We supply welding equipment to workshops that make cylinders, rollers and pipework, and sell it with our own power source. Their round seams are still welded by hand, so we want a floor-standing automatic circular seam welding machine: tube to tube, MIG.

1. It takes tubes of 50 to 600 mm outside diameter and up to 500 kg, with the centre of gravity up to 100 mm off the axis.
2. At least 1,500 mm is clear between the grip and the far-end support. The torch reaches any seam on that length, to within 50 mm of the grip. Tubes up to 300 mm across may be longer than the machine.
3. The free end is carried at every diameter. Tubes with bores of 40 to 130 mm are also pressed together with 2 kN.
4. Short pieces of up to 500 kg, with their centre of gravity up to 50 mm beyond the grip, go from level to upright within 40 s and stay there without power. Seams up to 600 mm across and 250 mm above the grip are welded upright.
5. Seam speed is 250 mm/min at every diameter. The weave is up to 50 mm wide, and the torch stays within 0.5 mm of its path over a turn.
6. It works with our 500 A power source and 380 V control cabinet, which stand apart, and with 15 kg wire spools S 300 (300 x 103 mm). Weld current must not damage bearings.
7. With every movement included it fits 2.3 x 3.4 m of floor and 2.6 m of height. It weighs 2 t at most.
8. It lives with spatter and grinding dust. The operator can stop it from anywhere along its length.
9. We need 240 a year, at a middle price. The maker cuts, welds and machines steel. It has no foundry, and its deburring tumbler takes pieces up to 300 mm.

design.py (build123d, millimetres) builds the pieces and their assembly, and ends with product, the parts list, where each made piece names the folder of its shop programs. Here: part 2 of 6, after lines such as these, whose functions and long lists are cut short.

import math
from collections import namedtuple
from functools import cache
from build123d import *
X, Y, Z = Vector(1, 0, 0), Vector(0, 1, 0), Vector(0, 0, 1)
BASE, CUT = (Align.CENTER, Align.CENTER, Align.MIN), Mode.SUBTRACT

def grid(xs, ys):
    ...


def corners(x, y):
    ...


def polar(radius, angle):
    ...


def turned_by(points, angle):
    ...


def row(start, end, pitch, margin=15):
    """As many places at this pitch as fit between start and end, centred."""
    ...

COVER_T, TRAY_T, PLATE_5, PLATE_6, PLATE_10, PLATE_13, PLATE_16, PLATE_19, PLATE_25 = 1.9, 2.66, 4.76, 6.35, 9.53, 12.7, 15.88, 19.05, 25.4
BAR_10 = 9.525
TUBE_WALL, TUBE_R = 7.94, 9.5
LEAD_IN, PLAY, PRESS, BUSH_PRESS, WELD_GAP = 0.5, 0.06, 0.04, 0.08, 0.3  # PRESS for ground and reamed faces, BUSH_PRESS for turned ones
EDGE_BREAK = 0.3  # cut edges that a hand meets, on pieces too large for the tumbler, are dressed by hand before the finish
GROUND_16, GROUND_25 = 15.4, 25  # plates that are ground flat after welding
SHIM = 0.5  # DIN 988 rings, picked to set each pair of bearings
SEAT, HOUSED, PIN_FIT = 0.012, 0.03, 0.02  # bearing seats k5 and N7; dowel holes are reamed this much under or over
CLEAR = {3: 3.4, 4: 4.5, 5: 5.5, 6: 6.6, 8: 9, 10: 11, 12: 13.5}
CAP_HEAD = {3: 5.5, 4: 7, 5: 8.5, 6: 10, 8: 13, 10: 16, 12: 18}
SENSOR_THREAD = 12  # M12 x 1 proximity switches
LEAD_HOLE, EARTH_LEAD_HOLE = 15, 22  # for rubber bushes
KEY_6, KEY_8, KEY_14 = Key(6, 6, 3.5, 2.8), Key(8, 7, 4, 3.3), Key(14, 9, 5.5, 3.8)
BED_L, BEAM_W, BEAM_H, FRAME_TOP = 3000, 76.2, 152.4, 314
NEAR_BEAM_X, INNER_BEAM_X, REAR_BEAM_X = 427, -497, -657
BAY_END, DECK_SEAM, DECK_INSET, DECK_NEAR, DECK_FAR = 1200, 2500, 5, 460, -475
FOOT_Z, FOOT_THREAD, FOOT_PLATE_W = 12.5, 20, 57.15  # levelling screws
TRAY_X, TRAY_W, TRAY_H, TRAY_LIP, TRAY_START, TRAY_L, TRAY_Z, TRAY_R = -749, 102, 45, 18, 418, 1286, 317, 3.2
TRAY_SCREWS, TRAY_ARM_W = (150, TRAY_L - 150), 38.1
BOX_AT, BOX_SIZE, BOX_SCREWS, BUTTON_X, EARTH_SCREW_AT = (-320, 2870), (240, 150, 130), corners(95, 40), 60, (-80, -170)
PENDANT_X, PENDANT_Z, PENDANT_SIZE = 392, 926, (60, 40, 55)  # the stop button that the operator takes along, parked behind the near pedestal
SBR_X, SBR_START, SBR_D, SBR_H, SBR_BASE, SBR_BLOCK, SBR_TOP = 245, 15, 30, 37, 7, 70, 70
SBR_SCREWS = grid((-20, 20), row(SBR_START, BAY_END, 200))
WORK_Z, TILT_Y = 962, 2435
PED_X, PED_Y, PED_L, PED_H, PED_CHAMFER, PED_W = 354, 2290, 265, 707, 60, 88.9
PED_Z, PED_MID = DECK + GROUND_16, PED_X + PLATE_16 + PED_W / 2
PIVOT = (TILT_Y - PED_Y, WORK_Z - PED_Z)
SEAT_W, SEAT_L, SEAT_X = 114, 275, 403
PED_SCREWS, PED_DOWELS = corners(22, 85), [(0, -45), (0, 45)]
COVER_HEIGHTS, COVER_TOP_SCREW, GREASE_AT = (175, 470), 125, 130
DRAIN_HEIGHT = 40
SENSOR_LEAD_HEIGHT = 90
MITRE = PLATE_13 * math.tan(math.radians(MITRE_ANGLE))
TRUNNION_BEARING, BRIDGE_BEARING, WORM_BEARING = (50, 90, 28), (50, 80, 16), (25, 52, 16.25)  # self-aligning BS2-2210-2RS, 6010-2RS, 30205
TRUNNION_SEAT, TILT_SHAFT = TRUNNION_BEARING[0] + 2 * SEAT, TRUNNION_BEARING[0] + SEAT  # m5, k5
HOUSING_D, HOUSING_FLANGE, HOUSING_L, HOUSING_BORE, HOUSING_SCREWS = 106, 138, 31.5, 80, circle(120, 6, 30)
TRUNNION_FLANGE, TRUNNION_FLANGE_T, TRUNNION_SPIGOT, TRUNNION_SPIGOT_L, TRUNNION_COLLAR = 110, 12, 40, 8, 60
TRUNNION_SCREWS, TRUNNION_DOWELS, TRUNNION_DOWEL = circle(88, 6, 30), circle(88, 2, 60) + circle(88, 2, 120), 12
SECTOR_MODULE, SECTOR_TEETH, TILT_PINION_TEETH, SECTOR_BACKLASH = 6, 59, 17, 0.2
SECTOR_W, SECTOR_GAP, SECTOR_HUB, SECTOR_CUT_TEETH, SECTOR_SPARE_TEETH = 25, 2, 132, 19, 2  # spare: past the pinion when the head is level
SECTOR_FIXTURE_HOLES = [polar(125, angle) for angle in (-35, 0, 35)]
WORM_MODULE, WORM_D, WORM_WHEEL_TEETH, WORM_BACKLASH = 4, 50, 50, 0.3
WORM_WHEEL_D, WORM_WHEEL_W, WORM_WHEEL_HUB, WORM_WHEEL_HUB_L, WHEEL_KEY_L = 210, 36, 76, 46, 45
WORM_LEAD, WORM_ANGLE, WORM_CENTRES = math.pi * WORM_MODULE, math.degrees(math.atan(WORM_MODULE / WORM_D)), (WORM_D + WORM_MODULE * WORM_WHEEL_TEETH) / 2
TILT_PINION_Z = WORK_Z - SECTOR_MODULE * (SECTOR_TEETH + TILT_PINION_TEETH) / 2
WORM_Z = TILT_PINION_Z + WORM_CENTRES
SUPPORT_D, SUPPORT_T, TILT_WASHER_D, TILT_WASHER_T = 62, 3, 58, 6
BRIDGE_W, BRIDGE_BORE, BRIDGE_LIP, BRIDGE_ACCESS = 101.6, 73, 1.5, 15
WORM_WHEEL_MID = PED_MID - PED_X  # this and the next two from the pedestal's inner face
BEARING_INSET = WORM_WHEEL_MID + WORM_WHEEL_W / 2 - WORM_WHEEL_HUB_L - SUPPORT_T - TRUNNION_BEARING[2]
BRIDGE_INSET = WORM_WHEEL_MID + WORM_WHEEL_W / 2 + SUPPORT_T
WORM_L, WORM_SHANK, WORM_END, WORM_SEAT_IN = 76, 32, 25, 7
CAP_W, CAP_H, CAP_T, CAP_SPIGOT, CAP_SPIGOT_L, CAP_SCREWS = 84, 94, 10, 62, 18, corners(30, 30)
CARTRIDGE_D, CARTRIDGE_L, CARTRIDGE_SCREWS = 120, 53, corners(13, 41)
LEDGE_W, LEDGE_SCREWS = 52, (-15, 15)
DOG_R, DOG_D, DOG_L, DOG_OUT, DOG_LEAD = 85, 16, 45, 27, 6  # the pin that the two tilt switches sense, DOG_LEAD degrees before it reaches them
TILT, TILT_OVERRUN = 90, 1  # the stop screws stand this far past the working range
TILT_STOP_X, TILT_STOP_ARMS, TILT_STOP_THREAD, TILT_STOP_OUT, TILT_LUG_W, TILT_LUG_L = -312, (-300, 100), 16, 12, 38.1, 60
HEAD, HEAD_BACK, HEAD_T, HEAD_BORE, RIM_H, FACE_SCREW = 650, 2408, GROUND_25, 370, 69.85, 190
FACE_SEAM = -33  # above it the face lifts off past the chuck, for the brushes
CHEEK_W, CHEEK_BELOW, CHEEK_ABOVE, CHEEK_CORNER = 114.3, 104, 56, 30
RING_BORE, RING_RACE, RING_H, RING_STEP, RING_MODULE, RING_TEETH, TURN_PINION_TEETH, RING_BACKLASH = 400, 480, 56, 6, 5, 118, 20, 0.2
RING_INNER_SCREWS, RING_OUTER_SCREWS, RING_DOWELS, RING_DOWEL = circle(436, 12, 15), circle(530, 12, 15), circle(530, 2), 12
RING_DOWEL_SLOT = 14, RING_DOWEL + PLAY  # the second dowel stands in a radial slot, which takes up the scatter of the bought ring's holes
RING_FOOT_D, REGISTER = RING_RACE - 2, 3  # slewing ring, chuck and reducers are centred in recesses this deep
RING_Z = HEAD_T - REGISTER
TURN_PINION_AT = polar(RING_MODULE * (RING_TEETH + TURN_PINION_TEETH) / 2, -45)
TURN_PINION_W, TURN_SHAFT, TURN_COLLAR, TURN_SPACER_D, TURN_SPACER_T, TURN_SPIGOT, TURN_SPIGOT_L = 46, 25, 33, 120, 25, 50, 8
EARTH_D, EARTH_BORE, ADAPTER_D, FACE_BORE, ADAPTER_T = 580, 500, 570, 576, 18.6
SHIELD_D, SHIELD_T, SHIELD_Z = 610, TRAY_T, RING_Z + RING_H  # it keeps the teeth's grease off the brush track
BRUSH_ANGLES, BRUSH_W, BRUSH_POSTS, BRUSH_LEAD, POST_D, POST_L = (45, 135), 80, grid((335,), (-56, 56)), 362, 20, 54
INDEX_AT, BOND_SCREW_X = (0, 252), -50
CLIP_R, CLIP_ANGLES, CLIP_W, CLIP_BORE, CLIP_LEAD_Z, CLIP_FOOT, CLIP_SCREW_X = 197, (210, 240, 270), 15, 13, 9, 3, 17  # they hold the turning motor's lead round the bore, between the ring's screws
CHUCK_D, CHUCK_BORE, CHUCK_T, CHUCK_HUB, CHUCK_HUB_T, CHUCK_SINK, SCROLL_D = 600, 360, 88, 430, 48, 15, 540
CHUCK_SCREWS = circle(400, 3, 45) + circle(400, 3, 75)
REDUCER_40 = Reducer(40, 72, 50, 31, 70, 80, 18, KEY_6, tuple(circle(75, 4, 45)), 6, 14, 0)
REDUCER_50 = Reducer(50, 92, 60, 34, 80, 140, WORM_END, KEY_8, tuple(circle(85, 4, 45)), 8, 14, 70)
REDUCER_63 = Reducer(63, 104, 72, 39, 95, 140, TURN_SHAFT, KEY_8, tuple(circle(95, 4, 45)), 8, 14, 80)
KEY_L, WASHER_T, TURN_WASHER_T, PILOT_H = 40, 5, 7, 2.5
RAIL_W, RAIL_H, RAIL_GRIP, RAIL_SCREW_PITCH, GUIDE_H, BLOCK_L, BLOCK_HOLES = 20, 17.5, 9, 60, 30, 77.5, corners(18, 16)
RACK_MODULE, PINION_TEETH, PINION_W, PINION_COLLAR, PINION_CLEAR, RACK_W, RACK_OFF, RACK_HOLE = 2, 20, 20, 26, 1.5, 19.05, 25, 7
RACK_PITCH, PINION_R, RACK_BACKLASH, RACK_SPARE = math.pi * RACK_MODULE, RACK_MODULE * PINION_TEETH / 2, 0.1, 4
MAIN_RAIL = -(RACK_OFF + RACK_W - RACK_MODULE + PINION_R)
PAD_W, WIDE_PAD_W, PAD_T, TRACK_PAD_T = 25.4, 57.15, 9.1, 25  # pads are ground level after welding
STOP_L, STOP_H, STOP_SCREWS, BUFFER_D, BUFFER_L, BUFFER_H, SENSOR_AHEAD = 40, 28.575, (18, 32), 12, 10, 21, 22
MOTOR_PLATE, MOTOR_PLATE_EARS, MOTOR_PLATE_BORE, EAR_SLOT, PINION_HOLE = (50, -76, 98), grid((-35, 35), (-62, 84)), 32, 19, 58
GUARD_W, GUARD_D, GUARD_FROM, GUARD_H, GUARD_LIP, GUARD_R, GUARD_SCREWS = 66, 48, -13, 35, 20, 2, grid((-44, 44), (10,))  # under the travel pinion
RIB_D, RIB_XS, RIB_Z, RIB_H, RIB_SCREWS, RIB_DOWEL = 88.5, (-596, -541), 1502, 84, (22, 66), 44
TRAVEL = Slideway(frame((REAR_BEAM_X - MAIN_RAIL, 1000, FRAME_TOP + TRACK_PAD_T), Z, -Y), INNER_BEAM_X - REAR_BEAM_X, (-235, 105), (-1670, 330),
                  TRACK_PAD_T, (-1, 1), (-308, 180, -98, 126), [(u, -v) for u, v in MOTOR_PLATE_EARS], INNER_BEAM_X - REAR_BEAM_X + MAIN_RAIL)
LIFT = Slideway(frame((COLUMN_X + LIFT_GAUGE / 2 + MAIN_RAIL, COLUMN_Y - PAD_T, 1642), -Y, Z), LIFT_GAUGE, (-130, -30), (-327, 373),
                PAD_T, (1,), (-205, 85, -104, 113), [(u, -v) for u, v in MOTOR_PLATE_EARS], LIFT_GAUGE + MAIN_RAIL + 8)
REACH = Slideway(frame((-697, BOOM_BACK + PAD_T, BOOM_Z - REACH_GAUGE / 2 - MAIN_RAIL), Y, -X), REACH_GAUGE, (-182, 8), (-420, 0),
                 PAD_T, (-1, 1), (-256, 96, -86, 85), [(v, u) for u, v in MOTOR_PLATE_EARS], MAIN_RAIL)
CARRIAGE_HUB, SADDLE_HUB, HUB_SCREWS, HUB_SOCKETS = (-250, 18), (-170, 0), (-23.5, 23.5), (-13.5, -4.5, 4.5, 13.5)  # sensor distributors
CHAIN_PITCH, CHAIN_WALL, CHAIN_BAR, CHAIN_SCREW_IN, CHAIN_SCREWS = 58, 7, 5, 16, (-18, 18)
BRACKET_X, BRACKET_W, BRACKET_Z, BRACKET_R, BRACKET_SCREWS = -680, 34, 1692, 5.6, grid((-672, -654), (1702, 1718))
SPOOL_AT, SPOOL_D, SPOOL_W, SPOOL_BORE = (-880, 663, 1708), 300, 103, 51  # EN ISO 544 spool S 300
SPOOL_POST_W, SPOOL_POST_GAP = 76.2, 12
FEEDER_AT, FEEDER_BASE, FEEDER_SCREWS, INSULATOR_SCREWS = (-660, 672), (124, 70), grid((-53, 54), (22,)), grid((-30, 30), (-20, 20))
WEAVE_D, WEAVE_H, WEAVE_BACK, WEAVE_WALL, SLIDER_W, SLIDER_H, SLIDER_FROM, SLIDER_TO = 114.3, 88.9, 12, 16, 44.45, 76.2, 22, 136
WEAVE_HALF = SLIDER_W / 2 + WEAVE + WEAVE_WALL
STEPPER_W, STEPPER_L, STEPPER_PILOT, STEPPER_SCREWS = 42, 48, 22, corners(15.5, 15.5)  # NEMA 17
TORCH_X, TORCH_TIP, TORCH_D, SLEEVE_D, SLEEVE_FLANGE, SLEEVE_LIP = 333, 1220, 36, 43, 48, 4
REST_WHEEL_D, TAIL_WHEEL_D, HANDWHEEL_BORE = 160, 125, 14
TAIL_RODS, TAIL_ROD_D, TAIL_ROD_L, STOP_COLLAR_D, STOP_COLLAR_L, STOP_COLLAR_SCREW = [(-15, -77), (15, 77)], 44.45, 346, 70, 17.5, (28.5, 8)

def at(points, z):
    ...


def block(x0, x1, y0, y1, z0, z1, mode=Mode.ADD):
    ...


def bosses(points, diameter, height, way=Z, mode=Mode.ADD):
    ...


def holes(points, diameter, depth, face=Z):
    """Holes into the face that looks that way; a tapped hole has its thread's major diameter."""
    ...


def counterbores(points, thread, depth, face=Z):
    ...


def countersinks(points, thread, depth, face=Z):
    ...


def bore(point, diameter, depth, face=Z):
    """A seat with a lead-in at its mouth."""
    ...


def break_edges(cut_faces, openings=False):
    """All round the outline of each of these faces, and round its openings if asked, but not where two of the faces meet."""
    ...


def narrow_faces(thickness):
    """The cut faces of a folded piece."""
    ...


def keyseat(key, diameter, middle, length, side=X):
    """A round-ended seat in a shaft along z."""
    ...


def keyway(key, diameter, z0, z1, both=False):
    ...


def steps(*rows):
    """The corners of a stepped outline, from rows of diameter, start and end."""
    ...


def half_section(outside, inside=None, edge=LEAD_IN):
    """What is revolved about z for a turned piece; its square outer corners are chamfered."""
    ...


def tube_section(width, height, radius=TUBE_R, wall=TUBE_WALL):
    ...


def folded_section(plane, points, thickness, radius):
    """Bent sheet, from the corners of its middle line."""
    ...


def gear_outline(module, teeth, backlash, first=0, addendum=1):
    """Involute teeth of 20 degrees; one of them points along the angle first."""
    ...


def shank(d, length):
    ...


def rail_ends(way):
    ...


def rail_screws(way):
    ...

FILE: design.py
def make_stop_collar():
    """Its top is z = 0, and its slit lies at +x."""
    x, seat = STOP_COLLAR_SCREW
    with BuildPart() as collar:
        revolve(half_section(steps((STOP_COLLAR_D, -STOP_COLLAR_L, 0)), steps((TAIL_ROD_D - PRESS, -STOP_COLLAR_L, 0))), Axis.Z)
        block(0, STOP_COLLAR_D, -1, 1, -STOP_COLLAR_L, 0, CUT)
        holes([(x, 0, -STOP_COLLAR_L / 2)], 6, STOP_COLLAR_D / 2, Y)
        holes([(x, 0, -STOP_COLLAR_L / 2)], CLEAR[6], seat, -Y)
        holes([(x, seat, -STOP_COLLAR_L / 2)], CAP_HEAD[6] + 0.5, STOP_COLLAR_D / 2, -Y)
    return collar.part


def handwheel(diameter):
    """The shaft ends at z = 0."""
    with BuildPart() as wheel:
        with BuildSketch(Plane.XZ):
            with Locations((diameter / 2 - 9, -5)):
                RectangleRounded(18, 18, 7)
        revolve(axis=Axis.Z)
        with BuildSketch(Plane.XY.offset(-10)):
            with PolarLocations(diameter / 4 - 3, 5, 36):
                Rectangle(diameter / 2 - 16, 11)
        extrude(amount=8)
        bosses([(0, 0, -24)], 34, 24)
        holes([(0, 0, 0)], HANDWHEEL_BORE, 24)
        block(0, 9.3, -2.5, 2.5, -24, 0, CUT)
        holes([(0, 17, -19)], 6, 11, Y)
    return wheel.part


def chain_anchor(chain, run, face, zs):
    """Where the screws of an end link sit: run 0 is the long one; face is the radius of the bars that they hold."""
    return [((chain.long, chain.short)[run] - CHAIN_SCREW_IN, face * (2 * run - 1), z) for z in zs]


@cache
def drag_chain(chain, long_zs):
    """The links that stay put, and those that roll with the moving end. The bend turns about z, at -x; the long run lies at -y."""
    outer, inner = chain.radius, chain.radius - chain.h

    def band(r0, r1):
        with BuildSketch() as outline:
            Circle(r1)
            Circle(r0, mode=CUT)
            Rectangle(r1, 2 * r1, align=(Align.MIN, Align.CENTER), mode=CUT)
            with Locations((0, -r1)):
                Rectangle(chain.long, r1 - r0, align=Align.MIN)
            with Locations((0, r0)):
                Rectangle(chain.short, r1 - r0, align=Align.MIN)
        return outline.sketch

    with BuildPart() as links:
        extrude(band(inner, outer), chain.w / 2, both=True)
        room = chain.w / 2 - CHAIN_WALL
        extrude(band(inner + CHAIN_BAR, outer - CHAIN_BAR), room, both=True, mode=CUT)
        for side, run in ((-1, chain.long), (1, chain.short)):
            with Locations(*[(run - CHAIN_PITCH * k + 15, side * (inner + outer) / 2) for k in range(1, int((run + 10) // CHAIN_PITCH) + 1)]):
                Box(28, chain.h, 2 * room, mode=CUT)
        for points in (chain_anchor(chain, 0, inner, long_zs), chain_anchor(chain, 1, outer, CHAIN_SCREWS)):
            holes(points, CLEAR[5], chain.h, Y)
            holes(points, 11, CHAIN_BAR, Y)
    parting = Plane.YZ.offset(chain.long - chain.still * CHAIN_PITCH)
    return [split(links.part, parting, keep) for keep in (Keep.TOP, Keep.BOTTOM)]


def make_spool():
    """Its back flange stands on z = 0."""
    with BuildPart() as spool:
        rim, core = SPOOL_D / 2, 100
        outside = [(rim, 0), (rim, 5), (core, 5), (core, SPOOL_W - 8), (rim, SPOOL_W - 8), (rim, SPOOL_W)]
        revolve(half_section(outside, steps((SPOOL_BORE, 0, SPOOL_W)), 0), Axis.Z)
        with BuildSketch(Plane.XY.offset(SPOOL_W)):
            Circle(rim - 5)
            Circle(core - 2, mode=CUT)
            with PolarLocations(rim / 2, 24):
                Rectangle(rim, 4, mode=CUT)
        extrude(amount=-5, mode=CUT)
        with BuildSketch(Plane.XY.offset(SPOOL_W)):
            Circle(core - 8)
            Circle(SPOOL_BORE / 2 + 6, mode=CUT)
            with PolarLocations(core / 2, 8):
                Rectangle(core, 5, mode=CUT)
        extrude(amount=6 - SPOOL_W, mode=CUT)
    return spool.part


def make_spool_spindle():
    with BuildPart() as spindle:
        revolve(half_section(steps((44, -SPOOL_POST_GAP, -8.05), (24, -8.05, 60.05), (34, 60.05, 68))), Axis.Z)
        holes([(0, 0, -SPOOL_POST_GAP)], 12, 24, -Z)
    return spindle.part


def make_spool_hub():
    with BuildPart() as hub:
        revolve(half_section(steps((84, -8, 0), (SPOOL_BORE, 0, SPOOL_W + 14)), steps((24 + PLAY, -8, 60), (36, 60, SPOOL_W + 14))), Axis.Z)
    return hub.part


def make_spool_nut():
    with BuildPart() as ring:
        with BuildSketch():
            Circle(33)
            with PolarLocations(36, 10):
                Circle(5, mode=CUT)
        extrude(amount=18)
        holes([(0, 0, 0)], SPOOL_BORE, 15, -Z)
    return ring.part


def make_feeder():
    """Four-roll drive with its worm gear motor. It stands on z = 0, and the wire runs along +x."""
    with BuildPart() as feeder:
        block(-FEEDER_BASE[0] / 2, FEEDER_BASE[0] / 2, -FEEDER_BASE[1] / 2, FEEDER_BASE[1] / 2, 0, 6)
        block(-68, 64, -32, -20, 0, 76)
        for x in (-68, 52):
            block(x, x + 12, -52, -32, 0, 52)
        block(-68, 64, -48, -32, 0, 6)
        bosses([(x, -32, z) for x, z in grid((-24, 22), (24, 56))], 30, 16, -Y)
        bosses([(x, -48, z) for x, z in grid((-24, 22), (24, 56))], 11, 5, -Y)
        block(-50, 46, -44, -32, 66, 78)
        bosses([(-61, -42, 52)], 8, 22)
        bosses([(-61, -42, 72)], 16, 38)
        bosses([(4, -20, 45)], 82, 78, Y)
        bosses([(4, 58, 45)], 56, 8, Y)
        bosses([(-12, 15, 50)], 48, 30)
        bosses([(-12, 15, 80)], 66, 86)
        bosses([(-12, 15, 166)], 56, 5)
        bosses([(64, -42, 40)], 18, 10, X)
        holes([(74, -42, 40)], 3, 142, X)
        holes(at(FEEDER_SCREWS, 6), CLEAR[6], 6)
    return feeder.part


def make_stepper():
    """Its face is z = 0."""
    with BuildPart() as motor:
        with BuildSketch():
            Rectangle(STEPPER_W, STEPPER_W)
            chamfer(vertices(), 3)
        extrude(amount=-STEPPER_L)
        bosses([(0, 0, 0)], STEPPER_PILOT, 2)
        holes(at(STEPPER_SCREWS, 0), CLEAR[3], STEPPER_L)
        holes([(0, 0, 2)], 8 + PLAY, STEPPER_L - 2)
        holes([(0, 0, -9.95)], 24, 26.1)
    return motor.part


def make_ball_screw():
    with BuildPart() as screw:
        revolve(half_section(steps((8, 5 - STEPPER_L, -36), (23, -36, -10), (8, -10, 2 * WEAVE_HALF - WEAVE_WALL - 4))), Axis.Z)
    return screw.part


@cache
def star_knob(diameter, hub, height, thread):
    """It stands on z = 0, with a tapped bush and a cross hole for its set screw."""
    with BuildPart() as knob:
        with BuildSketch(Plane.XY.offset(12)):
            Circle(diameter / 2)
            with PolarLocations(diameter * 0.61, 8):
                Circle(diameter * 0.15, mode=CUT)
        extrude(amount=height - 12)
        chamfer(faces().sort_by(Axis.Z)[-1].edges(), 1.5)
        bosses([(0, 0, 0)], hub, 12)
        holes([(0, 0, 0)], thread, 20, -Z)
        holes([(hub / 2, 0, 6)], 4, hub / 2, X)
    return knob.part


def make_thumb_screw(length=25):
    with BuildPart() as screw:
        with BuildSketch(Plane.XY.offset(14)):
            Circle(15)
            with PolarLocations(19, 6):
                Circle(6, mode=CUT)
        extrude(amount=12)
        revolve(half_section(shank(6, length) + [(3, 0), (7, 0), (7, 14)], edge=0), Axis.Z)
    return screw.part


def make_trim_lock():
    """Its tip is the origin."""
    with BuildPart() as screw:
        revolve(half_section(steps((3.5, 0, 1), (5, 1, 12), (10, 12, 17), (18, 17, 23)), edge=0.3), Axis.Z)
    return screw.part


def make_swivel_lever():
    """Its tip is the origin, and its handle points to +x."""
    with BuildPart() as lever:
        revolve(half_section(steps((6, 0, 2), (8, 2, 22), (18, 22, 46))), Axis.Z)
        with BuildSketch(Plane.XZ):
            Polygon((0, 30), (62, 42), (62, 50), (0, 44), align=None)
        extrude(amount=5, both=True)
    return lever.part


def make_torch():
    """Straight machine torch: the black body. The tip of its nozzle is the origin."""
    with BuildPart() as torch:
        revolve(half_section([(10, 178), (TORCH_D / 2, 190)] + [(TORCH_D / 2, 387)], steps((18, 178, 200), (4, 200, 387)), 2), Axis.Z)
    return torch.part


def make_torch_neck():
    with BuildPart() as neck:
        revolve(half_section(steps((8, 3, 30), (18, 30, 200)), steps((1.4, 3, 30), (4, 30, 200)), 0), Axis.Z)
    return neck.part


def make_torch_nozzle():
    with BuildPart() as nozzle:
        revolve(half_section([(9, 0), (12, 16), (12, 58), (13, 58), (13, 70)], [(7.5, 0), (9, 16), (9, 70)], 0), Axis.Z)
    return nozzle.part


TRACK_GLANDS = [(x, z) for z in (40, 80) for x in (-90, -55, -20, 15, 50)]
HEAD_GLANDS = [(x, z) for z in (40, 80) for x in (-40, 0, 40, 80)] + [(-80, 40), (-80, 80)]


def make_terminal_box():
    """Sheet steel box with its glands; it stands on z = 0."""
    x, y, height = BOX_SIZE[0] / 2, BOX_SIZE[1] / 2, BOX_SIZE[2]
    with BuildPart() as box:
        block(-x, x, -y, y, 0, height)
        block(2 - x, x - 2, 2 - y, y - 2, 2, height, CUT)
        bosses(at(corners(x - 7, y - 7), height - 14), 12, 14)
        holes(at(corners(x - 7, y - 7), height), 4, 12)
        for glands, way, clear in ((TRACK_GLANDS[:1], Y, 22), (TRACK_GLANDS[1:], Y, 17), (HEAD_GLANDS, -Y, 17)):
            bosses([Vector(u, 0, z) + way * y for u, z in glands], clear + 9, 20, way)
            holes([Vector(u, 0, z) + way * (y + 20) for u, z in glands], clear, 22, way)
        block(x, x + 30, -62, 32, 72, 116)
        block(x + 8, x + 30, -56, 26, 77, 111, CUT)
        bosses([(x, -40, 36), (x, 10, 36)], 32, 22, X)
        holes([(x + 22, -40, 36), (x + 22, 10, 36)], 13, 20, X)
        bosses([(x, 52, 36)], 14, 26, X)
        holes([(x + 26, 52, 36)], 8, 28, X)
        holes(at(BOX_SCREWS, 2), CLEAR[5], 2)
    return box.part


def make_sensor_hub():
    with BuildPart() as hub:
        block(-11, 11, -28, 28, 0, 16)
        holes([(0, v, 16) for v in HUB_SCREWS], CLEAR[4], 16)
        bosses([(0, v, 16) for v in HUB_SOCKETS], 8, 6)
    return hub.part


def make_terminal_strip():
    with BuildPart() as strip:
        block(-108, 108, -20, 20, 2, 92)
        for x in row(-108, 108, 12, 6):
            block(x - 0.5, x + 0.5, -20, 20, 86, 92, CUT)
    return strip.part


def make_box_lid():
    x, y = BOX_SIZE[0] / 2, BOX_SIZE[1] / 2
    with BuildPart() as lid:
        block(-x, x, -y, y, 0, 2)
        holes(at(corners(x - 7, y - 7), 2), CLEAR[4], 2)
        holes([(BUTTON_X, 0, 2)], 22.5, 2)
    return lid.part


def make_stop_button():
    with BuildPart() as button:
        revolve(half_section(steps((19, -32, -12), (22, -12, 0), (30, 0, 10), (18, 10, 18)) + [(20, 18), (20, 26), (12, 32)], edge=0), Axis.Z)
    return button.part


@cache
def pendant():
    """Its box and its button. The box stands on z = 0, with its magnet at y = 0 and its gland at +y."""
    width, depth, height = PENDANT_SIZE
    with BuildPart() as box:
        with BuildSketch():
            RectangleRounded(width, depth, 6, align=(Align.CENTER, Align.MIN))
        extrude(amount=height)
        bosses([(0, depth, height / 3)], 15, 12, Y)
        holes([(0, depth / 2, height)], 19, 32)
        holes([(0, depth / 2, height)], 22, 12)
    with BuildPart() as button:
        add(make_stop_button().moved(Pos(0, depth / 2, height)))
    return box.part, button.part


# ---------------------------------------------------------------- bed

def beam(length, height=BEAM_H):
    with BuildPart() as tube:
        extrude(tube_section(BEAM_W, height), length)
    return tube.part


def make_long_beam():
    return beam(BED_L - 2 * PLATE_5)


def make_cross_beam():
    return beam(NEAR_BEAM_X - INNER_BEAM_X - BEAM_W)


def make_track_tie():
    return beam(INNER_BEAM_X - REAR_BEAM_X - BEAM_W)


def make_bay_beam():
    return beam(BAY_END - 1.5 * BEAM_W, BEAM_W)


def make_leg():
    return beam(FRAME_TOP - BEAM_H - FOOT_Z)


def make_beam_cap():
    with BuildPart() as cap:
        with BuildSketch():
            RectangleRounded(BEAM_W, BEAM_H, TUBE_R)
        extrude(amount=PLATE_5)
    return cap.part


def make_foot_plate():
    """It lies inside its leg, against one wall"""
    with BuildPart() as foot:
        with BuildSketch():
            with Locations((0, WELD_GAP)):
                Rectangle(FOOT_PLATE_W, BEAM_H - 2 * (TUBE_WALL + WELD_GAP))
        extrude(amount=PLATE_25)
        holes([(0, 0, PLATE_25)], FOOT_THREAD, PLATE_25)
    return foot.part


def deck_plate(x0, x1, y0, y1, tapped=(), thread=6):
    """The origin lies on the work axis, at the plate's tail edge."""
    with BuildPart() as plate:
        with BuildSketch():
            with Locations((x0, 0)):
                Rectangle(x1 - x0, y1 - y0, align=Align.MIN)
        extrude(amount=PLATE_10)
        break_edges(faces().filter_by(Axis.Z))
        if tapped:
            holes([(x, y - y0, PLATE_10) for x, y in tapped], thread, PLATE_10)
    return plate.part


def make_near_deck_strip():
    return deck_plate(SBR_X - BEAM_W / 2, DECK_NEAR, DECK_INSET, BAY_END, [(SBR_X + x, y) for x, y in SBR_SCREWS])


def make_far_deck_strip():
    return deck_plate(DECK_FAR, BEAM_W / 2 - SBR_X, DECK_INSET, BAY_END, [(x - SBR_X, y) for x, y in SBR_SCREWS])


def make_deck():
    return deck_plate(DECK_FAR, DECK_NEAR, BAY_END, DECK_SEAM)


def make_head_deck():
    with BuildPart() as deck:
        add(deck_plate(DECK_FAR, DECK_NEAR, DECK_SEAM, BED_L - DECK_INSET, [(BOX_AT[0] + x, BOX_AT[1] + y) for x, y in BOX_SCREWS], 5))
        holes([Vector(BOX_AT) + EARTH_SCREW_AT + (0, -DECK_SEAM, PLATE_10)], 6, PLATE_10)
    return deck.part


def make_pedestal_seat():
    """Its holes are symmetric about the pedestal's middle, which is the origin."""
    with BuildPart() as seat:
        with BuildSketch():
            with Locations((SEAT_X - PED_MID, 0)):
                Rectangle(SEAT_W, SEAT_L)
        extrude(amount=GROUND_16)
        holes(at(PED_SCREWS, GROUND_16), 12, GROUND_16)
        holes(at(PED_DOWELS, GROUND_16), 10 - PIN_FIT, GROUND_16)
    return seat.part


def make_tray_arm():
    with BuildPart() as arm:
        with BuildSketch():
            with Locations((-TRAY_W / 2, 0)):
                Rectangle(REAR_BEAM_X - BEAM_W / 2 - TRAY_X + TRAY_W / 2, TRAY_ARM_W, align=(Align.MIN, Align.CENTER))
        extrude(amount=-PLATE_25)
        holes([(-TRAY_W / 4, 0, 0)], 6, 12)
    return arm.part


def make_cable_tray():
    side, mid = (TRAY_W - TRAY_T) / 2, TRAY_T / 2
    with BuildPart() as tray:
        line = [(side, TRAY_H), (side, mid), (-side, mid), (-side, TRAY_H - mid), (-side - TRAY_LIP, TRAY_H - mid)]
        extrude(folded_section(Plane.XZ, line, TRAY_T, TRAY_R), TRAY_L, dir=Y)
        break_edges(narrow_faces(TRAY_T))
        holes(at(grid((-TRAY_W / 4,), TRAY_SCREWS), TRAY_T), CLEAR[6], TRAY_T)
    return tray.part


# ---------------------------------------------------------------- pedestals: x along the bed, y up, z across
# All bearing seats of a pedestal are bored after welding, from its foot: plate and bridge in line, and the two walls of the worm in line.

TILT_SWITCHES = [(PIVOT[0] + x, PIVOT[1] + y) for x, y in (polar(DOG_R, -90 - angle) for angle in (-DOG_LEAD, TILT + DOG_LEAD))]
NEAR_SEATS = [PIVOT, (PIVOT[0], TILT_PINION_Z - PED_Z)]


def pedestal_outline():
    with BuildSketch() as outline:
        Rectangle(PED_L, PED_H, align=Align.MIN)
        chamfer(outline.vertices().group_by(Axis.Y)[-1].sort_by(Axis.X)[0], PED_CHAMFER)
    return outline.sketch


def pedestal_plate(outer_face, seats):
    with BuildPart() as plate:
        extrude(pedestal_outline(), PLATE_16)
        break_edges(faces().sort_by(Axis((0, 0, 0), outer_face))[:1])
        for u, v in seats:
            bore((u, v, PLATE_16 * (outer_face.Z > 0)), HOUSING_D, PLATE_16, outer_face)
            holes([(u + x, v + y, PLATE_16) for x, y in HOUSING_SCREWS], 6, PLATE_16)
    return plate.part


def make_near_pedestal_plate():
    return pedestal_plate(Z, NEAR_SEATS)


def make_far_pedestal_plate():
    with BuildPart() as plate:
        add(pedestal_plate(-Z, [PIVOT]))
        holes(at(TILT_SWITCHES, PLATE_16), SENSOR_THREAD, PLATE_16)
    return plate.part


FRONT_COVER_SCREWS = grid((PLATE_13 / 2,), COVER_HEIGHTS)
BACK_COVER_SCREWS = grid((PED_L - PLATE_13 / 2,), COVER_HEIGHTS)
TOP_COVER_SCREWS = [(COVER_TOP_SCREW, PED_H - PLATE_13 / 2)]
COVER_SCREWS = FRONT_COVER_SCREWS + BACK_COVER_SCREWS + TOP_COVER_SCREWS
WORM_HEIGHT = WORM_Z - PED_Z
LEDGE_HEIGHT = WORM_HEIGHT - CAP_H / 2 - PLATE_19 / 2


def cover_holes(points, near):
    holes(at(points, PED_W * near), 4, 10, Z if near else -Z)


def front_wall(near):
    with BuildPart() as wall:
        with BuildSketch():
            Polygon((0, 0), (PLATE_13, 0), (PLATE_13, PED_H - PED_CHAMFER - MITRE), (0, PED_H - PED_CHAMFER), align=None)
        extrude(amount=PED_W)
        cover_holes(FRONT_COVER_SCREWS, near)
        if near:
            bore((0, WORM_HEIGHT, PED_W / 2), CAP_SPIGOT, PLATE_13, -X)
            holes([(0, WORM_HEIGHT + v, PED_W / 2 + u) for u, v in CAP_SCREWS], 8, PLATE_13, -X)
            holes([(0, LEDGE_HEIGHT, PED_W / 2 + u) for u in LEDGE_SCREWS], 6, PLATE_13, -X)
        else:
            holes([(0, DRAIN_HEIGHT, PED_W / 2)], 8, PLATE_13, -X)
    return wall.part


def make_near_front_wall():
    return front_wall(True)


def make_far_front_wall():
    return front_wall(False)


def back_wall(near):
    with BuildPart() as wall:
        with BuildSketch():
            with Locations((PED_L - PLATE_13, 0)):
                Rectangle(PLATE_13, PED_H - PLATE_13, align=Align.MIN)
        extrude(amount=PED_W)
        cover_holes(BACK_COVER_SCREWS, near)
        if near:
            bore((PED_L, WORM_HEIGHT, PED_W / 2), CAP_SPIGOT, PLATE_13, X)
            holes([(PED_L, WORM_HEIGHT + v, PED_W / 2 + u) for u, v in CARTRIDGE_SCREWS], CLEAR[8], PLATE_13, X)
        else:
            holes([(PED_L, SENSOR_LEAD_HEIGHT, PED_W / 2)], LEAD_HOLE, PLATE_13, X)
    return wall.part


def make_near_back_wall():
    return back_wall(True)


def make_far_back_wall():
    return back_wall(False)


def top_wall(near):
    with BuildPart() as wall:
        with BuildSketch():
            Polygon((PED_CHAMFER + MITRE, PED_H - PLATE_13), (PED_L, PED_H - PLATE_13), (PED_L, PED_H), (PED_CHAMFER, PED_H), align=None)
        extrude(amount=PED_W)
        cover_holes(TOP_COVER_SCREWS, near)
        if near:
            holes([(GREASE_AT, PED_H, PED_W / 2)], 6, PLATE_13, Y)
    return wall.part


def make_near_top_wall():
    return top_wall(True)


def make_far_top_wall():
    return top_wall(False)


def make_slant_wall():
    length = PED_CHAMFER * math.sqrt(2)
    with BuildPart() as wall:
        with BuildSketch():
            Polygon((MITRE, -PLATE_13), (length - MITRE, -PLATE_13), (length, 0), (0, 0), align=None)
        extrude(amount=PED_W)
    return wall.part


def make_pedestal_base():
    with BuildPart() as base:
        with BuildSketch():
            Rectangle(PED_W, PED_L - 2 * PLATE_13)
        extrude(amount=PLATE_13)
        holes(at(PED_SCREWS, PLATE_13), CLEAR[12], PLATE_13)
        holes(at(PED_DOWELS, PLATE_13), 10 + PIN_FIT, PLATE_13)
    return base.part


def make_bridge():
    """It spans the near pedestal and carries the outer end of the pinion's shaft, whose axis is the origin"""
    with BuildPart() as bridge:
        with BuildSketch():
            with Locations((PLATE_13 - PIVOT[0], 0)):
                Rectangle(PED_L - 2 * PLATE_13, BRIDGE_W, align=(Align.MIN, Align.CENTER))
            Circle(BRIDGE_BORE / 2, mode=CUT)
        extrude(amount=PLATE_19)
        bore((0, 0, PLATE_19), BRIDGE_BEARING[1] - HOUSED, PLATE_19 - BRIDGE_LIP)
        holes([(x, y, PLATE_19) for x, y in HOUSING_SCREWS if abs(y) < BRIDGE_W / 2], BRIDGE_ACCESS, PLATE_19)  # for the housing's screws
    return bridge.part


def make_tilt_lug():
    """It holds a stop screw, whose tip is the origin and which comes from +z"""
    with BuildPart() as lug:
        with BuildSketch(Plane.XY.offset(TILT_STOP_OUT)):
            with Locations((-PED_X - TILT_STOP_X, 0)):
                Rectangle(TILT_LUG_L, TILT_LUG_W, align=(Align.MIN, Align.CENTER))
        extrude(amount=TILT_LUG_W)
        holes([(0, 0, TILT_STOP_OUT + TILT_LUG_W)], TILT_STOP_THREAD, TILT_LUG_W)
    return lug.part


def make_pedestal_cover():
    with BuildPart() as cover:
        extrude(pedestal_outline(), COVER_T)
        break_edges(faces().filter_by(Axis.Z))
        holes(at(COVER_SCREWS, COVER_T), CLEAR[4], COVER_T)
    return cover.part


# ---------------------------------------------------------------- tilt bearings and drive

def make_trunnion_housing():
    seat = BEARING_INSET + TRUNNION_BEARING[2]
    with BuildPart() as housing:
        outside = steps((HOUSING_D - 2 * PLAY, 0, PLATE_16), (HOUSING_FLANGE, PLATE_16, HOUSING_L))
        revolve(half_section(outside, steps((TRUNNION_BEARING[1] - HOUSED, 0, seat), (HOUSING_BORE, seat, HOUSING_L))), Axis.Z)
        countersinks(at(HOUSING_SCREWS, HOUSING_L), 6, HOUSING_L - PLATE_16)
    return housing.part


def make_trunnion():
    """Its flange lies on the head's cheek at z = 0."""
    shoulder = PED_X + BEARING_INSET - HEAD / 2 - SHIM
    with BuildPart() as shaft:
        outside = steps((TRUNNION_SPIGOT - PLAY / 2, -TRUNNION_SPIGOT_L, 0), (TRUNNION_FLANGE, 0, TRUNNION_FLANGE_T), (TRUNNION_COLLAR, TRUNNION_FLANGE_T, shoulder),
                        (TRUNNION_SEAT, shoulder, shoulder + SHIM + TRUNNION_BEARING[2] + 1))
        revolve(half_section(outside), Axis.Z)
        holes(at(TRUNNION_SCREWS, TRUNNION_FLANGE_T), CLEAR[10], TRUNNION_FLANGE_T)
        holes(at(TRUNNION_DOWELS, TRUNNION_FLANGE_T), TRUNNION_DOWEL + PIN_FIT, TRUNNION_FLANGE_T)
    return shaft.part


SECTOR_PITCH, SECTOR_TIP_R = 360 / SECTOR_TEETH, SECTOR_MODULE * (SECTOR_TEETH / 2 + 1)
SECTOR_TURN = (SECTOR_CUT_TEETH / 2 - SECTOR_SPARE_TEETH) * SECTOR_PITCH - 90
SECTOR_BORE, SECTOR_RECESS, SECTOR_RECESS_DEPTH = TRUNNION_COLLAR + 0.5, TRUNNION_FLANGE + 1, TRUNNION_FLANGE_T - SECTOR_GAP


def sector_outline():
    with BuildSketch() as outline:
        Polygon((0, 0), *[polar(2 * SECTOR_TIP_R, k * SECTOR_CUT_TEETH * SECTOR_PITCH / 2) for k in (-1, 0, 1)], align=None)
        Circle(SECTOR_TIP_R, mode=Mode.INTERSECT)
        Circle(SECTOR_HUB / 2)
        fillet([v for v in vertices() if abs(Vector(v).length - SECTOR_HUB / 2) < 0.01 and v.X > 0 and v.Y], 30)
    return outline.sketch


def make_sector_blank():
    """The teeth will lie about +x. It sits over the near trunnion's flange, and shares its screws and the dowels that centre it."""
    with BuildPart() as blank:
        extrude(sector_outline(), SECTOR_W, dir=Z)
        break_edges(faces().filter_by(Axis.Z))
        holes([(0, 0, 0)], SECTOR_RECESS, SECTOR_RECESS_DEPTH, -Z)
        bore((0, 0, SECTOR_RECESS_DEPTH), SECTOR_BORE, SECTOR_W, -Z)
        countersinks(at(turned_by(TRUNNION_SCREWS, -SECTOR_TURN), SECTOR_W), 10, SECTOR_W)
        holes(at(turned_by(TRUNNION_DOWELS, -SECTOR_TURN), SECTOR_W), TRUNNION_DOWEL + PIN_FIT, SECTOR_W)
        holes(at(SECTOR_FIXTURE_HOLES, SECTOR_W), CLEAR[6], SECTOR_W)
    return blank.part


def make_tilt_sector():
    with BuildPart() as sector:
        add(make_sector_blank())
        extrude(gear_outline(SECTOR_MODULE, SECTOR_TEETH, SECTOR_BACKLASH), SECTOR_W, dir=Z, mode=Mode.INTERSECT)
    return sector.part


TILT_PINION_FROM = HEAD / 2 + SECTOR_GAP - PED_X
WHEEL_KEY_AT = WORM_WHEEL_MID + (WORM_WHEEL_W - WORM_WHEEL_HUB_L) / 2


def tilt_shaft(head):
    """The pedestal's inner face is z = 0."""
    teeth_end = TILT_PINION_FROM + SECTOR_W
    end = BRIDGE_INSET + BRIDGE_BEARING[2] - 0.5
    with BuildPart() as shaft:
        revolve(half_section(steps((head, TILT_PINION_FROM, teeth_end), (TRUNNION_COLLAR, teeth_end, BEARING_INSET), (TILT_SHAFT, BEARING_INSET, end))), Axis.Z)
        for side in (X, -X):
            keyseat(KEY_14, TILT_SHAFT, WHEEL_KEY_AT, WHEEL_KEY_L + KEY_14.w, side)
        holes([(0, 0, end)], 8, 18)
    return shaft.part


def make_tilt_pinion_blank():
    return tilt_shaft(SECTOR_MODULE * (TILT_PINION_TEETH + 2))


def make_tilt_pinion():
    with BuildPart() as pinion:
        add(tilt_shaft(TRUNNION_COLLAR + 2))
        extrude(gear_outline(SECTOR_MODULE, TILT_PINION_TEETH, SECTOR_BACKLASH).moved(Pos(0, 0, TILT_PINION_FROM)), SECTOR_W, dir=Z)
    return pinion.part


WORM_SHOULDERS = (PED_Y + WORM_BEARING[2] - TILT_Y, PED_Y + PED_L - WORM_SEAT_IN - TILT_Y)
TILT_REDUCER_Y = PED_Y + PED_L + CARTRIDGE_L + REDUCER_50.width / 2
WORM_TIP, WORM_ROOT = WORM_D + 2 * WORM_MODULE, WORM_D - 2.4 * WORM_MODULE
WORM_GROOVE = WORM_LEAD / 2 - (WORM_D - WORM_ROOT) * math.tan(math.radians(20))


def make_worm_blank(end=WORM_END - SEAT):
    """The middle of the thread is z = 0; end is the diameter in the reducer."""
    (front, back), seat, length = WORM_SHOULDERS, WORM_BEARING[0] + SEAT, WORM_BEARING[2] - 1
    with BuildPart() as worm:
        outside = steps((seat, front - length, front + SHIM), (WORM_SHANK, front + SHIM, -WORM_L / 2), (WORM_TIP, -WORM_L / 2, WORM_L / 2), (WORM_SHANK, WORM_L / 2, back),
                        (seat, back, back + length), (end, back + length, TILT_REDUCER_Y - TILT_Y + REDUCER_50.width / 2 - 2))
        revolve(half_section(outside), Axis.Z)
        keyseat(KEY_8, WORM_END, TILT_REDUCER_Y - TILT_Y, KEY_L)
    return worm.part


def make_tilt_worm():
    mouth = WORM_GROOVE / 2 + (WORM_TIP / 2 + 1 - WORM_ROOT / 2) * math.tan(math.radians(20))
    with BuildPart() as groove:
        with BuildSketch(Plane.XZ):
            Polygon((WORM_ROOT / 2, -WORM_GROOVE / 2), (WORM_TIP / 2 + 1, -mouth), (WORM_TIP / 2 + 1, mouth), (WORM_ROOT / 2, WORM_GROOVE / 2), align=None)
        sweep(path=Helix(WORM_LEAD, WORM_LEAD, WORM_D / 2, mode=Mode.PRIVATE), is_frenet=True)
    with BuildPart() as worm:
        add(make_worm_blank())
        for turn in range(-4, 4):
            add(groove.part.moved(Pos(0, 0, turn * WORM_LEAD)), mode=CUT)
    return worm.part


def make_worm_cap():
    """It lies on the wall at z = 0, with its spigot at +z."""
    with BuildPart() as cap:
        with BuildSketch():
            RectangleRounded(CAP_W, CAP_H, 10)
        extrude(amount=-CAP_T)
        revolve(half_section([((CAP_SPIGOT - PLAY) / 2, 0), ((CAP_SPIGOT - PLAY) / 2, CAP_SPIGOT_L)], edge=0), Axis.Z)
        bore((0, 0, CAP_SPIGOT_L), WORM_BEARING[1] - HOUSED, CAP_SPIGOT_L)
        holes([(0, 0, 0)], WORM_BEARING[1] - 10, 2)
        holes(at(CAP_SCREWS, 0), CLEAR[8], CAP_T)
    return cap.part


def make_cap_ledge():
    with BuildPart() as ledge:
        with BuildSketch():
            Rectangle(LEDGE_W, PLATE_19)
        extrude(amount=BAR_10)
        holes(at(grid(LEDGE_SCREWS, (0,)), BAR_10), CLEAR[6], BAR_10)
    return ledge.part

def make_worm_cartridge():
    """The recess in its back centres the reducer on the worm's bearings."""
    seat, recess = WORM_BEARING[2] - WORM_SEAT_IN, CARTRIDGE_L - REGISTER
    with BuildPart() as cartridge:
        outside = steps((CAP_SPIGOT - PLAY, -PLATE_13, 0), (CARTRIDGE_D, 0, CARTRIDGE_L))
        inside = steps((WORM_BEARING[1] - HOUSED, -PLATE_13, seat), (WORM_BEARING[1] - 10, seat, recess), (REDUCER_50.pilot + PLAY / 2, recess, CARTRIDGE_L))
        revolve(half_section(outside, inside), Axis.Z)
        counterbores(at(REDUCER_50.screws, 0), 8, CARTRIDGE_L, -Z)
        holes(at(CARTRIDGE_SCREWS, 0), 8, 16, -Z)
    return cartridge.part


def end_washer(diameter, thread, thickness=WASHER_T):
    with BuildPart() as washer:
        revolve(half_section(steps((diameter, 0, thickness))), Axis.Z)
        countersinks([(0, 0, thickness)], thread, thickness)
    return washer.part


def make_tilt_washer():
    return end_washer(TILT_WASHER_D, 8, TILT_WASHER_T)


def make_turn_washer():
    return end_washer(TURN_COLLAR, 8, TURN_WASHER_T)


def make_shaft_washer():
    return end_washer(PINION_COLLAR, 6)


# ---------------------------------------------------------------- head: x across, y up, z towards the chuck

POSTS = [p for angle in BRUSH_ANGLES for p in turned_by(BRUSH_POSTS, angle)]
EARTH_LEADS = [polar(BRUSH_LEAD, angle) for angle in BRUSH_ANGLES]
CLIP_SCREWS = [polar(CLIP_R + CLIP_SCREW_X, angle) for angle in CLIP_ANGLES]
TURN_REDUCER_SCREWS = [(TURN_PINION_AT[0] + x, TURN_PINION_AT[1] + y) for x, y in REDUCER_63.screws]
FACE_SCREWS = [p for angle in range(0, 360, 90) for p in turned_by(grid((-FACE_SCREW, FACE_SCREW), ((HEAD - BAR_10) / 2,)), angle)]


def make_head_plate():
    with BuildPart() as plate:
        with BuildSketch():
            Rectangle(HEAD, HEAD)
            Circle(HEAD_BORE / 2, mode=CUT)
            with Locations(*grid((-HEAD / 2, HEAD / 2), (CHEEK_ABOVE,))):
                Rectangle(2 * GROUND_25, CHEEK_BELOW + CHEEK_ABOVE, align=(Align.CENTER, Align.MAX), mode=CUT)
        extrude(amount=HEAD_T)
        break_edges(faces().group_by(Axis.Z)[0], openings=True)
        bore((0, 0, HEAD_T), RING_FOOT_D + 2 * PLAY, REGISTER)
        holes(at(RING_INNER_SCREWS, HEAD_T), CLEAR[12], HEAD_T)
        holes(at([TURN_PINION_AT], HEAD_T), TURN_SPIGOT, HEAD_T)
        countersinks(at(TURN_REDUCER_SCREWS, HEAD_T), 8, HEAD_T)
        holes(at(POSTS, HEAD_T), CLEAR[6], HEAD_T)
        holes(at(EARTH_LEADS, HEAD_T), EARTH_LEAD_HOLE, HEAD_T)
        holes(at([INDEX_AT], HEAD_T), SENSOR_THREAD, HEAD_T)
        holes(at(CLIP_SCREWS, 0), 5, 12, -Z)
        holes([(BOND_SCREW_X, HEAD / 2, HEAD_T / 2)], 6, 12, Y)
    return plate.part


def make_head_cheek():
    """The tilt axis is the origin. The two are faced and bored in line after welding."""
    with BuildPart() as cheek:
        with BuildSketch():
            with Locations((HEAD_BACK - HEAD_T - TILT_Y, -CHEEK_BELOW)):
                Rectangle(CHEEK_W, CHEEK_BELOW + CHEEK_ABOVE, align=Align.MIN)
            chamfer(vertices().group_by(Axis.X)[-1], CHEEK_CORNER)
        extrude(amount=GROUND_25)
        bore((0, 0, GROUND_25), TRUNNION_SPIGOT, GROUND_25)
        holes(at(TRUNNION_SCREWS, GROUND_25), 10, GROUND_25)
        holes(at(TRUNNION_DOWELS, GROUND_25), TRUNNION_DOWEL - PIN_FIT, GROUND_25)
        holes([(0, -DOG_R, GROUND_25)], DOG_D - PIN_FIT, GROUND_25)
    return cheek.part


def make_head_rim():
    """One of four that chase each other round the head."""
    with BuildPart() as rim:
        with BuildSketch():
            with Locations((-HEAD / 2, 0)):
                Rectangle(HEAD - BAR_10, BAR_10, align=(Align.MIN, Align.CENTER))
        extrude(amount=RIM_H)
        holes(at(grid((-FACE_SCREW, FACE_SCREW), (0,)), RIM_H), 4, 10)
    return rim.part


def face_sheet(low, high):
    with BuildPart() as face:
        with BuildSketch():
            with Locations((0, low)):
                Rectangle(HEAD, high - low, align=(Align.CENTER, Align.MIN))
            Circle(FACE_BORE / 2, mode=CUT)
        extrude(amount=COVER_T)
        break_edges(faces().filter_by(Axis.Z))
        holes([(x, y, COVER_T) for x, y in FACE_SCREWS if low < y < high], CLEAR[4], COVER_T)
    return face.part


def make_head_face():
    return face_sheet(FACE_SEAM, HEAD / 2)


def make_head_apron():
    return face_sheet(-HEAD / 2, FACE_SEAM - 0.6)


def make_grease_shield():
    with BuildPart() as shield:
        with BuildSketch():
            Circle(SHIELD_D / 2)
            Circle(EARTH_BORE / 2, mode=CUT)
        extrude(amount=SHIELD_T)
        holes(at(RING_OUTER_SCREWS + RING_DOWELS, SHIELD_T), CLEAR[12], SHIELD_T)
    return shield.part


def ring_dowel_seats(thickness):
    """A reamed hole locates the piece on the slewing ring's first dowel, and a slot clocks it on the second"""
    holes(at(RING_DOWELS[:1], thickness), RING_DOWEL + PIN_FIT, thickness)
    with BuildSketch() as slot:
        with Locations(RING_DOWELS[1]):
            SlotOverall(*RING_DOWEL_SLOT)
    extrude(slot.sketch, thickness, mode=CUT)


def make_earth_ring():
    with BuildPart() as ring:
        with BuildSketch():
            Circle(EARTH_D / 2)
            Circle(EARTH_BORE / 2, mode=CUT)
        extrude(amount=PLATE_10)
        holes(at(RING_OUTER_SCREWS, PLATE_10), CLEAR[12], PLATE_10)
        ring_dowel_seats(PLATE_10)
    return ring.part


def make_chuck_adapter():
    with BuildPart() as adapter:
        with BuildSketch():
            Circle(ADAPTER_D / 2)
            Circle(CHUCK_BORE / 2, mode=CUT)
        extrude(amount=ADAPTER_T)
        bore((0, 0, ADAPTER_T), CHUCK_HUB + 2 * PLAY, REGISTER)
        chamfer(edges().filter_by(GeomType.CIRCLE).filter_by(lambda edge: round(2 * edge.radius) in (ADAPTER_D, CHUCK_BORE)), EDGE_BREAK)
        holes(at(RING_OUTER_SCREWS, ADAPTER_T), CLEAR[12], ADAPTER_T)
        ring_dowel_seats(ADAPTER_T)
        holes(at(CHUCK_SCREWS, ADAPTER_T), 12, ADAPTER_T)
    return adapter.part


def make_brush_post():
    with BuildPart() as post:
        revolve(half_section(steps((POST_D, 0, POST_L))), Axis.Z)
        holes([(0, 0, 0)], 6, 17, -Z)
        holes([(0, 0, POST_L)], 6, 17)
    return post.part


def make_turn_spacer():
    with BuildPart() as spacer:
        outside = steps((TURN_SPACER_D, 0, TURN_SPACER_T), (TURN_SPIGOT - PLAY, TURN_SPACER_T, TURN_SPACER_T + TURN_SPIGOT_L))
        revolve(half_section(outside, steps((REDUCER_63.pilot + PLAY / 2, 0, REGISTER), (TURN_COLLAR + 7, REGISTER, TURN_SPACER_T + TURN_SPIGOT_L))), Axis.Z)
        holes(at(REDUCER_63.screws, TURN_SPACER_T), CLEAR[8], TURN_SPACER_T)
    return spacer.part


TURN_REDUCER_Z = -TURN_SPACER_T - REDUCER_63.width / 2
TURN_PINION_FROM = RING_Z + RING_STEP + 2 - TURN_REDUCER_Z


def make_turn_shaft():
    """The middle of the reducer is z = 0."""
    side, end = REDUCER_63.width / 2, TURN_PINION_FROM + TURN_PINION_W - 1
    with BuildPart() as shaft:
        revolve(half_section(steps((TURN_SHAFT - SEAT, 1 - side, side), (TURN_COLLAR, side, TURN_PINION_FROM), (TURN_SHAFT - SEAT, TURN_PINION_FROM, end))), Axis.Z)
        for middle in (0, TURN_PINION_FROM + TURN_PINION_W / 2):
            keyseat(KEY_8, TURN_SHAFT, middle, KEY_L)
        holes([(0, 0, 1 - side)], 8, 16, -Z)
        holes([(0, 0, end)], 8, 16)
    return shaft.part


def make_turn_pinion_blank():
    with BuildPart() as blank:
        revolve(half_section(steps((RING_MODULE * (TURN_PINION_TEETH + 2), 0, TURN_PINION_W)), steps((TURN_SHAFT, 0, TURN_PINION_W))), Axis.Z)
    return blank.part


def make_turn_pinion():
    with BuildPart() as pinion:
        extrude(gear_outline(RING_MODULE, TURN_PINION_TEETH, RING_BACKLASH), TURN_PINION_W, dir=Z)
        bore((0, 0, 0), TURN_SHAFT, TURN_PINION_W, -Z)
        bore((0, 0, TURN_PINION_W), TURN_SHAFT, 1)
        keyway(KEY_8, TURN_SHAFT, 0, TURN_PINION_W)
    return pinion.part


# ---------------------------------------------------------------- the three slideways of the torch carrier

def rack_ends(way):
    """A gap lies under the pinion."""
    return [(math.copysign(math.ceil(abs(end) / RACK_PITCH) + RACK_SPARE + 0.5, side)) * RACK_PITCH for end, side in zip(way.stroke, (-1, 1))]


def rack_screws(way):
    return row(*rack_ends(way), 150)


def stop_places(way):
    """Each end stop's face, and the way from it to its screws."""
    start, end = rail_ends(way)
    return [(start - BUFFER_L if side < 0 else end + BUFFER_L, side) for side in way.ends]


def pad(way, with_rack):
    """Flat bar under a rail: its top is z = 0, and the rail's middle y = 0."""
    start, end = (u + side * (BUFFER_L + STOP_L * (side in way.ends)) for u, side in zip(rail_ends(way), (-1, 1)))
    depth = min(way.pad, 14)
    with BuildPart() as bar:
        with BuildSketch():
            with Locations((start, -PAD_W / 2)):
                Rectangle(end - start, WIDE_PAD_W if with_rack else PAD_W, align=Align.MIN)
        extrude(amount=-way.pad)
        break_edges(faces().group_by(Axis.Z)[-1])
        holes([(u, 0, 0) for u in rail_screws(way)], 5, depth)
        holes([(face + side * u, 0, 0) for face, side in stop_places(way) for u in STOP_SCREWS], 6, depth)
        if with_rack:
            holes([(u, RACK_OFF + RACK_HOLE, 0) for u in rack_screws(way)], 5, depth)
    return bar.part


def make_travel_pad():
    return pad(TRAVEL, False)


def make_travel_rack_pad():
    return pad(TRAVEL, True)


def make_lift_pad():
    return pad(LIFT, False)


def make_lift_rack_pad():
    return pad(LIFT, True)


def make_reach_pad():
    return pad(REACH, False)


def make_reach_rack_pad():
    return pad(REACH, True)


def rack(way):
    """Its back is y = 0, and its teeth point to +y."""
    start, end = rack_ends(way)
    root, slope = RACK_W - 2.25 * RACK_MODULE, math.tan(math.radians(20))
    half = lambda y: RACK_PITCH / 4 + RACK_BACKLASH / 2 + (y - RACK_W + RACK_MODULE) * slope
    gaps = [start + (k + 0.5) * RACK_PITCH for k in range(round((end - start) / RACK_PITCH))]
    teeth = [(u + side * half(y), y) for u in gaps for side, y in ((-1, RACK_W), (-1, root), (1, root), (1, RACK_W))]
    with BuildPart() as bar:
        with BuildSketch():
            Polygon((start, 0), (end, 0), (end, RACK_W), *teeth[::-1], (start, RACK_W), align=None)
        extrude(amount=RACK_W)
        holes([(u, RACK_HOLE, RACK_W) for u in rack_screws(way)], CLEAR[5], RACK_W)
    return bar.part


def make_travel_rack():
    return rack(TRAVEL)


def make_lift_rack():
    return rack(LIFT)


def make_reach_rack():
    return rack(REACH)


def make_end_stop():
    """The buffer's face is x = 0."""
    with BuildPart() as stop:
        with BuildSketch():
            Rectangle(STOP_L, PAD_W, align=(Align.MIN, Align.CENTER))
        extrude(amount=STOP_H)
        counterbores(at(grid(STOP_SCREWS, (0,)), STOP_H), 6, STOP_H)
        holes([(0, 0, BUFFER_H)], 4, 7.5, -X)
    return stop.part


def rail_lines(way):
    return MAIN_RAIL, MAIN_RAIL + way.gauge


def block_screws(way):
    return [(u + x, v + y) for u, v in grid(way.blocks, rail_lines(way)) for x, y in BLOCK_HOLES]


def sensor_places(way):
    return grid((way.blocks[0] - BLOCK_L / 2 - SENSOR_AHEAD, way.blocks[1] + BLOCK_L / 2 + SENSOR_AHEAD), (way.sensor_line,))


def seen_from(place, points):
    """Points of the machine in the plane of that place."""
    return [tuple((place.inverse() * Pos(p)).position)[:2] for p in points]


def carrier_plate(way):
    """The plate that rides on four blocks and carries the drive; the blocks lie at z = 0, on a face that is ground after welding."""
    u0, u1, v0, v1 = way.plate
    with BuildPart() as plate:
        with BuildSketch():
            with Locations(((u0 + u1) / 2, (v0 + v1) / 2)):
                RectangleRounded(u1 - u0, v1 - v0, 5)
            Circle(PINION_HOLE / 2, mode=CUT)
        extrude(amount=GROUND_16)
        break_edges(faces().filter_by(Axis.Z), openings=True)
        counterbores(at(block_screws(way), GROUND_16), 5, GROUND_16)
        holes(at(way.ears, GROUND_16), 6, GROUND_16)
        holes(at(sensor_places(way), GROUND_16), SENSOR_THREAD, GROUND_16)
    return plate.part


def hub_screws(hub):
    return [(hub[0], hub[1] + v) for v in HUB_SCREWS]


def make_carriage():
    with BuildPart() as plate:
        add(carrier_plate(TRAVEL))
        chamfer([mouth for mouth in edges().filter_by(GeomType.CIRCLE).group_by(Axis.Z)[-1] if math.isclose(2 * mouth.radius, CAP_HEAD[5] + 1)], EDGE_BREAK)
        holes(at(hub_screws(CARRIAGE_HUB), GROUND_16), 4, 12)
        holes(at(GUARD_SCREWS, GROUND_16), 5, GROUND_16)
    return plate.part


def make_pinion_guard():
    """A pan that is open to the rack. Its floor lies on z = 0"""
    t, side, top, back, flat = COVER_T, (GUARD_W - COVER_T) / 2, GUARD_H - COVER_T / 2, GUARD_FROM + GUARD_D, GUARD_W / 2 - GUARD_R - COVER_T - 1
    half = [(side, t / 2), (side, top), (GUARD_W / 2 + GUARD_LIP, top)]
    wall = [(back - 1, t / 2), (back + GUARD_R + 2 + t / 2, t / 2), (back + GUARD_R + 2 + t / 2, GUARD_H - 2)]
    with BuildPart() as guard:
        extrude(folded_section(Plane.XZ.offset(-GUARD_FROM), [(-x, z) for x, z in half[::-1]] + half, t, GUARD_R), GUARD_D, dir=Y)
        extrude(folded_section(Plane.YZ, wall, t, GUARD_R), flat, both=True)
        holes(at(GUARD_SCREWS, GUARD_H), CLEAR[5], t)
    return guard.part


def make_saddle():
    with BuildPart() as plate:
        add(carrier_plate(LIFT))
        holes(at(seen_from(LIFT.place, [(x, 0, z) for x, z in BRACKET_SCREWS]), GROUND_16), 6, GROUND_16)
        holes(at(hub_screws(SADDLE_HUB), GROUND_16), 4, 12)
    return plate.part


RIB_BOLTS = seen_from(REACH.place, [(x, 0, RIB_Z + z) for x, z in grid(RIB_XS, RIB_SCREWS)])
RIB_PINS = seen_from(REACH.place, [(x, 0, RIB_Z + RIB_DOWEL) for x in RIB_XS])


def make_boom_slide():
    with BuildPart() as plate:
        add(carrier_plate(REACH))
        counterbores(at(RIB_BOLTS, 0), 8, GROUND_16, -Z)
        holes(at(RIB_PINS, GROUND_16), 8 + PIN_FIT, GROUND_16)
    return plate.part


def make_saddle_rib():
    with BuildPart() as rib:
        with BuildSketch():
            Rectangle(PLATE_19, RIB_H, align=(Align.CENTER, Align.MIN))
        extrude(amount=RIB_D)
        holes(at(grid((0,), RIB_SCREWS), RIB_D), 8, 16)
        holes([(0, RIB_DOWEL, RIB_D)], 8 - PIN_FIT, 14)
    return rib.part


def make_motor_plate():
    half, y0, y1 = MOTOR_PLATE
    with BuildPart() as plate:
        with BuildSketch():
            with Locations((0, (y0 + y1) / 2)):
                RectangleRounded(2 * half, y1 - y0, 6)
            Circle(MOTOR_PLATE_BORE / 2, mode=CUT)
            with Locations(*MOTOR_PLATE_EARS):
                SlotOverall(EAR_SLOT, CLEAR[6] + 0.2, rotation=45, mode=CUT)
        extrude(amount=PLATE_10)
        countersinks(at(REDUCER_40.screws, PLATE_10), 6, PLATE_10)
    return plate.part


DRIVE_HEIGHT = GUIDE_H + GROUND_16 + PLATE_10 + REDUCER_40.width / 2
PINION_TO = DRIVE_HEIGHT - PINION_CLEAR
